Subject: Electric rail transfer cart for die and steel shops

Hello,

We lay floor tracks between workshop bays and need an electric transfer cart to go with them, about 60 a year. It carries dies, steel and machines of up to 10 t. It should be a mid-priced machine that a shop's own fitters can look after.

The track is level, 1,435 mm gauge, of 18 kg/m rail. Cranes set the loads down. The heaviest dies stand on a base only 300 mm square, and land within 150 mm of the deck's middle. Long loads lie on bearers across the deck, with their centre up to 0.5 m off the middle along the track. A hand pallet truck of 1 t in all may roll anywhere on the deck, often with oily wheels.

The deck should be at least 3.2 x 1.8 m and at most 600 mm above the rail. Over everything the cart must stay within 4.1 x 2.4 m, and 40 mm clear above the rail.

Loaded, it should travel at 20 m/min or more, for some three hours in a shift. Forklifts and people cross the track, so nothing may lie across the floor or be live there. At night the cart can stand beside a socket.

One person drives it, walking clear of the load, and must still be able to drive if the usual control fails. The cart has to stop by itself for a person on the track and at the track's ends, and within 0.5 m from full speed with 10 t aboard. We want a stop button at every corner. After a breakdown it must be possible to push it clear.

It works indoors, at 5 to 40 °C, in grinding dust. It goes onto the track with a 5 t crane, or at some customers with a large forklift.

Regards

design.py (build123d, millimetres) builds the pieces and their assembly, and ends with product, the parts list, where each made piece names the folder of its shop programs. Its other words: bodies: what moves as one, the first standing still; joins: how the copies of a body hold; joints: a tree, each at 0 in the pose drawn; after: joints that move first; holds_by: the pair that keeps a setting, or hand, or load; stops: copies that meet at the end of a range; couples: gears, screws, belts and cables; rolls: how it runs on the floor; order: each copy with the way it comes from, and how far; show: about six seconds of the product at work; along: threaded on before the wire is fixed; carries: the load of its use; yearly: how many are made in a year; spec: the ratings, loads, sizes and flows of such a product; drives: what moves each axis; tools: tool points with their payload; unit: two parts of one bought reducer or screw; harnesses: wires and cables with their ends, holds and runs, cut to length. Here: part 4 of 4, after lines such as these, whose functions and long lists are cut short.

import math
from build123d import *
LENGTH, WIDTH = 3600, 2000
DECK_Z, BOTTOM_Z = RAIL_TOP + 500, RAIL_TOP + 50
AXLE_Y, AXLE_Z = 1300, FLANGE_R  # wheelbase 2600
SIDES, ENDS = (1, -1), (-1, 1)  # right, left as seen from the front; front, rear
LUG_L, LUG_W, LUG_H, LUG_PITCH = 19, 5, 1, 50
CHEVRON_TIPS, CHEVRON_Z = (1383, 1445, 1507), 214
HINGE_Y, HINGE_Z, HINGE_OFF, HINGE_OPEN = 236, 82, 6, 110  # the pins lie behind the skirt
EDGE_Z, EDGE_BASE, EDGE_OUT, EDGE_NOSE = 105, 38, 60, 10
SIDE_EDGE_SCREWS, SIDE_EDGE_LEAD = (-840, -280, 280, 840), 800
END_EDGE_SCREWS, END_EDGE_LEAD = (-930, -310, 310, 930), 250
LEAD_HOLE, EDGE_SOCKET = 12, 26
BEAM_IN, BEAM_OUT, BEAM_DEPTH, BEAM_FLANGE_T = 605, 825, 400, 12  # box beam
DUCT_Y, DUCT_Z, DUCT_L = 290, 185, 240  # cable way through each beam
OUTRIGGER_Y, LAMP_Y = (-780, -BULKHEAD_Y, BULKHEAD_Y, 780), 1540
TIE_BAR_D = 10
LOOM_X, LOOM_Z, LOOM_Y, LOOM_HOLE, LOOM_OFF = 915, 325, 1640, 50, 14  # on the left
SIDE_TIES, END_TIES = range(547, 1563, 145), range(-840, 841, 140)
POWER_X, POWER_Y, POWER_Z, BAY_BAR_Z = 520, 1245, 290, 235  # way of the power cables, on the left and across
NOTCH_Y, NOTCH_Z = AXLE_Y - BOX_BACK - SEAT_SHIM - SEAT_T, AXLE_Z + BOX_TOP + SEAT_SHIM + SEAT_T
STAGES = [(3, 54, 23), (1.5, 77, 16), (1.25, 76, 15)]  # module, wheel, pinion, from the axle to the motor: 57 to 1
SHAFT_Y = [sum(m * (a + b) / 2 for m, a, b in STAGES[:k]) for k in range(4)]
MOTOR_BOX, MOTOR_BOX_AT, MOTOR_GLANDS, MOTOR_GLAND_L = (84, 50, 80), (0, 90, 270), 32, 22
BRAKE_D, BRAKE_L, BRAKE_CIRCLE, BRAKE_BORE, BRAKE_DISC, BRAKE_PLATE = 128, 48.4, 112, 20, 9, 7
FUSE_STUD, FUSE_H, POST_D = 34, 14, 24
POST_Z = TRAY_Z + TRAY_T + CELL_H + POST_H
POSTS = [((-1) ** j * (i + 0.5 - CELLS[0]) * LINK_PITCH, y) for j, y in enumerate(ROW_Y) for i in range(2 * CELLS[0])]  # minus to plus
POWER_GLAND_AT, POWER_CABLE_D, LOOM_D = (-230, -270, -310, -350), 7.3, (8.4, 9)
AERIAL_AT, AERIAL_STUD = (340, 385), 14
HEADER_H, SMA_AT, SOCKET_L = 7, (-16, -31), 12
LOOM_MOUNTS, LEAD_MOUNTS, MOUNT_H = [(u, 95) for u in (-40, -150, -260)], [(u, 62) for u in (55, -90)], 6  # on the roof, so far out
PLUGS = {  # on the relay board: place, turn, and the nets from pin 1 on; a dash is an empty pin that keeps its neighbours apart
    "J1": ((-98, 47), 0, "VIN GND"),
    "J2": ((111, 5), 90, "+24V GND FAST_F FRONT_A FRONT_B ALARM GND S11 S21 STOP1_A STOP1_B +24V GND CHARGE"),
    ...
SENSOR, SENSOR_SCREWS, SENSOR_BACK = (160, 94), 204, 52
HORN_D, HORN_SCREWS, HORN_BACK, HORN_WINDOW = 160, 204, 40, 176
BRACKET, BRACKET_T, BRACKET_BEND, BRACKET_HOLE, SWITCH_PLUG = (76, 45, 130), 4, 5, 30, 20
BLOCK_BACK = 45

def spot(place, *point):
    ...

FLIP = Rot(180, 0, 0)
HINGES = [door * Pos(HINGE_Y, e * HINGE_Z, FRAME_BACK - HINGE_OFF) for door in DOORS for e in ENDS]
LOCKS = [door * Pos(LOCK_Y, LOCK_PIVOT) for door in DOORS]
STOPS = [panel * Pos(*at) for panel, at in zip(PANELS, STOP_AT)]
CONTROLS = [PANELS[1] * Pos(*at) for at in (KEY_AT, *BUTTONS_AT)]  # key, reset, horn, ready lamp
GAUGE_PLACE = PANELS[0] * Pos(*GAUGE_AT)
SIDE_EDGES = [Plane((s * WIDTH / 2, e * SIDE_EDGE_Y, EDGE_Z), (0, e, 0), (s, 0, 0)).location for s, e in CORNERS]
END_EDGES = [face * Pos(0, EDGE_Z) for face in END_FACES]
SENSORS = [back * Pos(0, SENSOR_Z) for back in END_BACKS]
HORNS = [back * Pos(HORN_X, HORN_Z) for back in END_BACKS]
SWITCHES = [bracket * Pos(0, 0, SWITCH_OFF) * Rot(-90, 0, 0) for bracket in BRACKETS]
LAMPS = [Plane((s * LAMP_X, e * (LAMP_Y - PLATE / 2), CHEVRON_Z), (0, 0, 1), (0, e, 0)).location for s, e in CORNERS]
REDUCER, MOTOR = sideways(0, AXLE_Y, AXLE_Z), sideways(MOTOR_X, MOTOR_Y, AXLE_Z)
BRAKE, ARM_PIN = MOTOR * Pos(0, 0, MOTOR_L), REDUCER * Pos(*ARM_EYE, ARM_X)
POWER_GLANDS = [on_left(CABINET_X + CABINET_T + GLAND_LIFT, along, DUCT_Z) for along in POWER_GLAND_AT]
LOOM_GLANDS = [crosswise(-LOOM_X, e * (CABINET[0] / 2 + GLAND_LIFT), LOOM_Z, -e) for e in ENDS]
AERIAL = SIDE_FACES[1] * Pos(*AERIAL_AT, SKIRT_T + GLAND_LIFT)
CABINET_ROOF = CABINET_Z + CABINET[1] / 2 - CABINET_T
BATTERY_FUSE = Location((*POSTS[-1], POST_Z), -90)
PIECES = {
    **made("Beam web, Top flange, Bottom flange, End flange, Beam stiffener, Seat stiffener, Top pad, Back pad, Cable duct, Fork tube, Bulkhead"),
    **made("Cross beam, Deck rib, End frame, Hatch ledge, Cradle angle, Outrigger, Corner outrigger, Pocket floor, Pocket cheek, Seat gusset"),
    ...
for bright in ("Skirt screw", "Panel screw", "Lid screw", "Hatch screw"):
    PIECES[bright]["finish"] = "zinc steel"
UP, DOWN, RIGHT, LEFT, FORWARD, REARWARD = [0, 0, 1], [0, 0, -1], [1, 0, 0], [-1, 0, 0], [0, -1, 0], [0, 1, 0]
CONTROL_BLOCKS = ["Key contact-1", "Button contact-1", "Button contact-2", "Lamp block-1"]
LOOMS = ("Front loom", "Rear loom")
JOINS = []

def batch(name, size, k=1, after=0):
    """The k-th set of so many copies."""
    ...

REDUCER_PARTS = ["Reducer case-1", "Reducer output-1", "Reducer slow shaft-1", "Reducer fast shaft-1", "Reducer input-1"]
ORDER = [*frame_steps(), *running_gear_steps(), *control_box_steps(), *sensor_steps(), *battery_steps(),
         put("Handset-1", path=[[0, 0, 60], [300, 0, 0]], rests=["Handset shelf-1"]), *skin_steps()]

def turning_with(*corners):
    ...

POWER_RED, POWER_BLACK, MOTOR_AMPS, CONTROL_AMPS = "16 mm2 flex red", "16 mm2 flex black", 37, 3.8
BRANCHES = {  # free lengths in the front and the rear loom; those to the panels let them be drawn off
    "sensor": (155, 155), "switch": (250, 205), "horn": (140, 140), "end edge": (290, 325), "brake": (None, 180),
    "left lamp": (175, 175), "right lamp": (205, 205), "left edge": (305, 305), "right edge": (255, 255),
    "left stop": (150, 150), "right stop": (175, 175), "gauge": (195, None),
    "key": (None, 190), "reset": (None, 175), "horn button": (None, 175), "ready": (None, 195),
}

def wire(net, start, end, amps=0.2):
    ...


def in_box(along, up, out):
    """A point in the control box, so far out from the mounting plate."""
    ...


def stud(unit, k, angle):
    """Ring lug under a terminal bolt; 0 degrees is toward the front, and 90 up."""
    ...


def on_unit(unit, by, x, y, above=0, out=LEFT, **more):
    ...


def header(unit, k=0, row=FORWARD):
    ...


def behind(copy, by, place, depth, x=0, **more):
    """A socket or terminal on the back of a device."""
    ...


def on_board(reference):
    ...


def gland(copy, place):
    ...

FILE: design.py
def tied(name, bar, points, along):
    """Cable ties on a bar, or on one mount each, and the straight run through them."""
    bars = [bar] * len(points) if isinstance(bar, str) else bar
    holds = {f"{name} {k}": {"tie": copy, "at": at, "along": along} for k, (copy, at) in enumerate(zip(bars, points), 1)}
    spans = [math.dist(a, b) + 1 for a, b in zip(points, points[1:])]
    return holds, [item for pair in zip(holds, [*spans, 0]) for item in pair][:-1]


def harness(name, ends, runs, wires, holds=None, after="Duct grommet-1"):
    return {"name": name, "after": after, "ends": ends, "holds": holds or {}, "runs": runs, "wires": wires}


def plug_nets(reference):
    return {pin: net for pin, net in enumerate(PLUGS[reference][2].split(), 1) if net != "-"}


def lead(name, reference, far, way, holds=None, amps=0.4):
    """Pin to pin from a plug of the board to a unit."""
    wires = [wire(net, f"board.{k}", f"unit.{k}", amps) for k, net in plug_nets(reference).items()]
    return harness(name, {"board": on_board(reference), "unit": far}, [{"via": ["board", *way, "unit"], "cover": "ties"}], wires, holds)


def box_harnesses():
    roof, under_roof = tied("roof", batch("Tie mount", 2, 1, 3), [in_box(u, CABINET_ROOF - MOUNT_H - 4, out) for u, out in LEAD_MOUNTS], REARWARD)
    feed = {"busbar": stud("Main fuse", 1, 45), "fuse in": on_unit("Control fuse", "ferrule", 18, 0)}
    fused = {"fuse out": on_unit("Control fuse", "ferrule", -18, 0), "converter": header("Converter", 1, REARWARD), "minus": stud("Motor controller", 1, 26)}
    precharge = {"contactor": stud("Contactor", 0, 165), "controller": stud("Motor controller", 0, 260),
                 "resistor": on_unit("Precharge resistor", "lead", 0, 0, row=REARWARD, pitch=10)}
    charge = {"plus": stud("Isolator", 0, -35), "minus": stud("Motor controller", 1, -37),
              "socket": on_unit("Charging socket", "lead", -25, -18, -46, REARWARD, row=LEFT, pitch=16)}
    aerial = {"receiver": on_unit("Receiver", "SMA", *SMA_AT, SOCKET_L), "aerial": behind("Aerial-1", "SMA", AERIAL, AERIAL_STUD + SOCKET_L)}
    return [
        lead("24 V lead", "J1", header("Converter"), [110, in_box(28, 385, 72)], amps=CONTROL_AMPS),
        lead("Safety relay lead", "J4", header("Safety relay", row=REARWARD), [120, in_box(185, 295, 88)], amps=1.6),
        # An end relay's NO contacts lie on pins 1-3, 9-8 and 11-13, its NC contact on 10-15; the timer's contact lies on 5-7.
        lead("Front relay lead", "J10", header("Front safety relay", row=UP), [145, in_box(250, 278, 108)], amps=1.6),
        lead("Rear relay lead", "J11", header("Rear safety relay", row=UP), [190, in_box(280, 288, 118)], amps=1.6),
        lead("Timer lead", "J12", header("Safety timer", row=UP), [125, in_box(163, 295, 92)], amps=1.6),
        lead("Radio lead", "J5", header("Receiver"), [145, in_box(275, 386, 80)]),
        lead("Pendant lead", "J6", on_unit("Pendant socket", "lead", 0, 25, -45, UP, row=REARWARD, pitch=3), [55]),
        lead("Charge contact lead", "J9", on_unit("Charging socket", "lead", 18, 30, -53, UP, row=REARWARD, pitch=3), [68]),
        lead("Controller lead", "J7", header("Motor controller"), [90, *under_roof, 110, in_box(-145, 395, 92)], roof),
        lead("Contactor lead", "J8", header("Contactor", row=REARWARD), [235, in_box(45, 285, 90), in_box(-60, 275, 97)]),
        harness("Control feed", feed, [["busbar", 85, in_box(8, 285, 76), "fuse in"]], [["+48V_ON", "busbar.1", "fuse in.1", "2.5 mm2 flex red", 2.5]]),
        harness("Converter feed", fused, [["fuse out", 130, in_box(-60, 340, 77), "converter"], ["converter", 170, in_box(-115, 360, 82), in_box(-170, 335, 69), "minus"]],
                [["+48V_CONTROL", "fuse out.1", "converter.1", "1.5 mm2 flex red", 2.5], ["0V", "minus.1", "converter.3", "1.5 mm2 flex black", 2.5]]),
        harness("Precharge leads", precharge, [["contactor", 100, "resistor"], ["resistor", 70, "controller"]],
                [["+48V_ON", "contactor.1", "resistor.1", "2.5 mm2 flex red", 0.5], ["B+", "resistor.2", "controller.1", "2.5 mm2 flex red", 0.5]]),
        harness("Charging lead", charge, [["plus", 230, in_box(-90, 162, 62), in_box(-20, 162, 62), "socket"],
                                          ["socket", 300, in_box(-10, 215, 84), in_box(-120, 244, 84), "minus"]],
                [["+48V", "plus.1", "socket.1", POWER_RED, 25], ["0V", "minus.1", "socket.2", POWER_BLACK, 25]]),
        {**harness("Aerial lead", aerial, [["receiver", 210, in_box(325, 295, 98), in_box(362, 300, 92), in_box(360, 350, 82), "aerial"]], []),
         "cables": [{"kind": "coax RG174", "d": 2.8, "from": "receiver", "to": "aerial", "amps": 0.01}]},
    ]


def power_harnesses():
    """They pass the left-hand beam in its duct, and run inside it, away from the signals."""
    glands = [gland(f"Power gland-{k}", place) for k, place in enumerate(POWER_GLANDS, 1)]
    mouths = [[10 - BEAM_IN, -along, DUCT_Z] for along in POWER_GLAND_AT]
    post = lambda copy, at: {"on": copy, "by": "ring M8", "at": at, "out": LEFT, "row": UP}
    lug = lambda *terminal: {**stud(*terminal), "fitted_in_place": True}  # crimped on once the cable is through its gland
    bay, along_bay = tied("bay", "Inner tie bar-3", [[-POWER_X, y, BAY_BAR_Z + 9] for y in (-160, -20, 120)], REARWARD)
    bar, along_bar = tied("bar", "Inner tie bar-1", [[-POWER_X, y, POWER_Z] for y in (440, 580, 720, 825, 965, 1105)], REARWARD)
    cross, across = tied("cross", "Cross tie bar-1", [[x, POWER_Y, POWER_Z] for x in range(-380, 321, 140)], RIGHT)
    motor = {"on": "Motor stator-1", "by": "screw", "at": spot(MOTOR * Pos(*MOTOR_BOX_AT), -MOTOR_BOX[0] / 2 - MOTOR_GLAND_L, 0, 0),
             "out": FORWARD, "row": RIGHT, "pitch": MOTOR_GLANDS}
    return [
        harness("Battery plus cable", {"post": post("Battery fuse-1", spot(BATTERY_FUSE, FUSE_STUD, 0, FUSE_H)), "isolator": lug("Isolator", 0, 180)},
                [["post", 665, [-470, 270, 375], [-480, 245, 220], mouths[0], "gland", 95, "isolator"]],
                [["+48V", "post.1", "isolator.1", POWER_RED, MOTOR_AMPS + 2]], {"gland": glands[0]}, "Tray screw-1"),
        harness("Battery minus cable", {"post": post("Battery cell-1", [*POSTS[0], POST_Z]), "controller": lug("Motor controller", 1, -90)},
                [["post", 315, [-490, -290, 350], *along_bay, 480, [-545, 235, 230], mouths[1], "gland", 150, "controller"]],
                [["0V", "post.1", "controller.1", POWER_BLACK, MOTOR_AMPS + 2]], {"gland": glands[1], **bay}, "Tray screw-1"),
        harness("Motor cables", {"m1": lug("Motor controller", 2, -90), "m2": lug("Motor controller", 3, -90), "motor": motor},
                [["m1", 150, "gland 1", 490, mouths[2], [-535, 350, 265], *along_bar, 225, *across, 290, "motor"],
                 ["m2", 145, "gland 2", 455, mouths[3], [-545, 375, 260], "bar 1"]],
                [["M1", "m1.1", "motor.1", POWER_RED, MOTOR_AMPS], ["M2", "m2.1", "motor.2", POWER_BLACK, MOTOR_AMPS]],
                {"gland 1": glands[2], "gland 2": glands[3], **bar, **cross}),
    ]


def in_series(net, *devices):
    """Two channels from device to device: in at pins 1 and 3, out at 2 and 4."""
    return [(f"{net}_{channel}{n}", f"{a}.{pin + 1}", f"{b}.{pin}")
            for n, (a, b) in enumerate(zip(devices, devices[1:]), 1) for channel, pin in (("A", 1), ("B", 3))]

def loom(k):
    """From the board along the left-hand side in conduit, and across one end; two wires in a terminal share a twin ferrule."""
    e, rear, reference = ENDS[k], k == 1, ("J2", "J3")[k]
    block = lambda copy, place, pitch=12: behind(copy, "ferrule", place, BLOCK_BACK, pitch=pitch)
    devices = {"sensor": behind(f"Obstacle sensor-{k + 1}", "M12 5", SENSORS[k], SENSOR_BACK + SOCKET_L, exit=LEFT, row=UP),
               "switch": behind(f"Track switch-{k + 1}", "M12 4", SWITCHES[k] * FLIP, BRACKET_T + SOCKET_L),
               "horn": behind(f"Horn-{k + 1}", "ferrule", HORNS[k], HORN_BACK, pitch=12),
               "end edge": behind(f"End safety edge-{k + 1}", "M8 4", END_EDGES[k], EDGE_SOCKET, END_EDGE_LEAD)}
    for side, c in (("left", 3 - k), ("right", k)):
        devices |= {f"{side} stop": block(f"Stop contact-{c + 1}", STOPS[c], 7),
                    f"{side} lamp": behind(f"Warning lamp-{c + 1}", "ferrule", LAMPS[c] * FLIP, 0, pitch=8),
                    f"{side} edge": behind(f"Side safety edge-{c + 1}", "M8 4", SIDE_EDGES[c], EDGE_SOCKET, SIDE_EDGE_LEAD)}
    from_board = {1: "sensor.1", 2: "sensor.3", 3: "sensor.5", 4: "switch.2", 5: "switch.4", 6: "left lamp.1", 7: "left lamp.2",
                  8: "left stop.1", 9: "left stop.3", 10: "right edge.2", 11: "right edge.4"}
    links = [*in_series(f"CLEAR{k + 1}", "sensor", "end edge", "switch"), *in_series(f"LOOP{k + 1}", "left stop", "left edge", "right stop", "right edge"),
             *[(net, f"{a}.{pin}", f"{b}.{pin}", 0.5) for pin, net in ((1, "ALARM"), (2, "GND")) for a, b in (("left lamp", "horn"), ("horn", "right lamp"))]]
    if rear:
        controls = zip(("key", "reset", "horn button", "ready"), CONTROL_BLOCKS, CONTROLS)
        devices |= {name: block(copy, place) for name, copy, place in controls}
        devices["brake"] = {"on": "Brake body-1", "by": "lead", "at": spot(BRAKE, 0, BRAKE_D / 2, 34), "out": UP, "row": RIGHT}
        from_board |= {1: "key.2", 12: "brake.2", 13: "brake.1", 14: "reset.2", 15: "ready.1", 16: "key.1"}
        links += [("+24V", "key.2", "reset.1", 1.4), ("+24V", "reset.1", "horn button.1", 1.4), ("+24V", "horn button.1", "sensor.1"),
                  ("ALARM", "horn button.2", "right lamp.1", 1.2), ("GND", "right lamp.2", "ready.2")]
    else:
        devices["gauge"] = block("Battery gauge-1", GAUGE_PLACE)
        from_board |= {12: "gauge.1", 13: "gauge.2", 14: "gauge.3"}
    amps = {6: 0.6, 7: 0.6, **({12: 1.25, 13: 1.25, 1: CONTROL_AMPS, 16: CONTROL_AMPS} if rear else {})}
    wires = [wire(plug_nets(reference)[pin], f"board.{pin}", to, amps.get(pin, 0.2)) for pin, to in from_board.items()] + [wire(*link) for link in links]

    roof, under_roof = tied("roof", batch("Tie mount", 3), [in_box(u, CABINET_ROOF - MOUNT_H - 4.5, out) for u, out in LOOM_MOUNTS], REARWARD)
    side, along_side = tied("side", f"Side tie bar-{k + 1}", [[-LOOM_X, e * y, LOOM_Z] for y in SIDE_TIES], [0, e, 0])
    end, across_end = tied("end", f"End tie bar-{k + 1}", [[x, e * LOOM_Y, NOTCH_Z - TIE_BAR_D / 2 - LOOM_OFF] for x in END_TIES], RIGHT)
    runs = [{"via": ["board", *([175, in_box(35, 365, 92), *under_roof, 195] if rear else [170]), "gland", 137, "side 1"], "cover": "sleeve"},
            {"via": [*along_side, 128, *across_end], "cover": "conduit 12"}]  # the branches leave it by T pieces
    for name, device in devices.items():
        passed = [along_side[-1], *[tie for tie in end if end[tie]["at"][0] < device["at"][0] - 60]]
        way = [[device["at"][0], e * (LAMP_Y + 45), CHEVRON_Z + 10]] if name.endswith("lamp") else []
        runs.append({"via": [passed[-1], BRANCHES[name][k], *way, name], "cover": "sleeve"})
    holds = {"gland": gland(f"{LOOMS[k]} gland-1", LOOM_GLANDS[k]), **side, **end, **(roof if rear else {})}
    return harness(LOOMS[k], {"board": {**on_board(reference), "fitted_in_place": True}, **devices}, runs, wires, holds, "Tray screw-1")


HARNESSES = [*box_harnesses(), *power_harnesses(), loom(0), loom(1)]


SHAFTS = ["driven axle", "slow shaft", "fast shaft", "motor"]

product = {
    "name": "Battery rail transfer cart, 10 t",
    "yearly": 60,
    "pieces": PIECES,
    "bodies": {
        "frame": ["Beam web-1"],
        "driven axle": ["Driven axle-1", "Axle key-5", "Reducer output-1", *batch("Axle collar", 2), *batch("Collar screw", 4), *turning_with(2, 3)],
        "idle axle": ["Idle axle-1", *turning_with(1, 4)],
        "slow shaft": ["Reducer slow shaft-1"],
        "fast shaft": ["Reducer fast shaft-1"],
        "motor": ["Motor rotor-1", "Reducer input-1", "Input key-1", "Disc key-1", "Brake disc-1"],
        **{f"door {k}": [f"Door-{k}", f"Lock body-{k}", f"Lock gasket-{k}", f"Notch grommet-{k}", *batch("Hinge arm", 2, k)] for k in (1, 2)},
        **{f"lock {k}": [f"Lock barrel-{k}", f"Lock tongue-{k}", f"Tongue screw-{k}"] for k in (1, 2)},
    },
    "joins": JOINS,
    "joints": [
        *[{"name": name, "type": "hinge", "on": "frame", "moves": name, "at": [0, AXLE_Y + y, AXLE_Z], "axis": RIGHT} for name, y in zip(SHAFTS, SHAFT_Y)],
        {"name": "idle axle", "type": "hinge", "on": "frame", "moves": "idle axle", "at": [0, -AXLE_Y, AXLE_Z], "axis": RIGHT},
        *[{"name": f"door {k}", "type": "hinge", "on": "frame", "moves": f"door {k}", "at": spot(HINGES[2 * k - 1], 0, 0, 0), "axis": UP,
           "range": [0, HINGE_OPEN], "after": {f"lock {k}": 90}} for k in (1, 2)],
        *[{"name": f"lock {k}", "type": "hinge", "on": f"door {k}", "moves": f"lock {k}", "at": spot(LOCKS[k - 1], 0, 0, 0),
           "axis": [s, 0, 0], "range": [0, 90], "holds_by": [f"Lock body-{k}", f"Lock barrel-{k}"]} for k, s in enumerate(SIDES, 1)],
    ],
    "stops": [{"joint": f"door {k}", "at": at, "between": pair} for k in (1, 2)
              for at, pair in ((0, [f"Door-{k}", f"Door seal-{k}"]), (HINGE_OPEN, [f"Hinge arm-{2 * k}", f"Door frame-{k}"]))],
    "couples": [{"follows": SHAFTS[k + 1], "drive": SHAFTS[k], "ratio": -wheel_teeth / pinion_teeth,
                 "between": [REDUCER_PARTS[k + 2], REDUCER_PARTS[k + 1]], "unit": True} for k, (_, wheel_teeth, pinion_teeth) in enumerate(STAGES)],
    "rolls": {"along": [0, 1, 0], "wheels": [["driven axle", "Wheel-2", "Wheel-3"], ["idle axle", "Wheel-1", "Wheel-4"]], "driven_by": "driven axle"},
    # 9.5 N m x 57 x 0.9, twice that at the current limit; 1500 rpm is 24.7 m/min on the treads
    "drives": [{"joint": "driven axle", "by": ["Motor stator-1", "Motor rotor-1"], "rated": 487, "peak": 974, "speed": 157, "brake": True}],
    # The hatch bears the whole 10 t on a foot of 300 x 300 or more
    "tools": [{"on": "Hatch tread-1", "at": [0, 0, DECK_Z], "payload_kg": 10000}],
    "carries": [{"on": [*batch("End tread", 4), *batch("Side tread", 2), "Hatch tread-1"], "newtons": 98100}],
    "harnesses": HARNESSES,
    "order": ORDER,
    "show": [{"light": True, "seconds": 0.5}, {"move": {"driven axle": 430}, "seconds": 3}, {"move": {"driven axle": 0}, "seconds": 3}],
    "spec": {"size": [WIDTH + 2 * EDGE_OUT, LENGTH + 2 * EDGE_OUT, DECK_Z + LUG_H], "grams": 3550000, "volts": 48, "watts": 1870, "run_hours": 3.7},
}
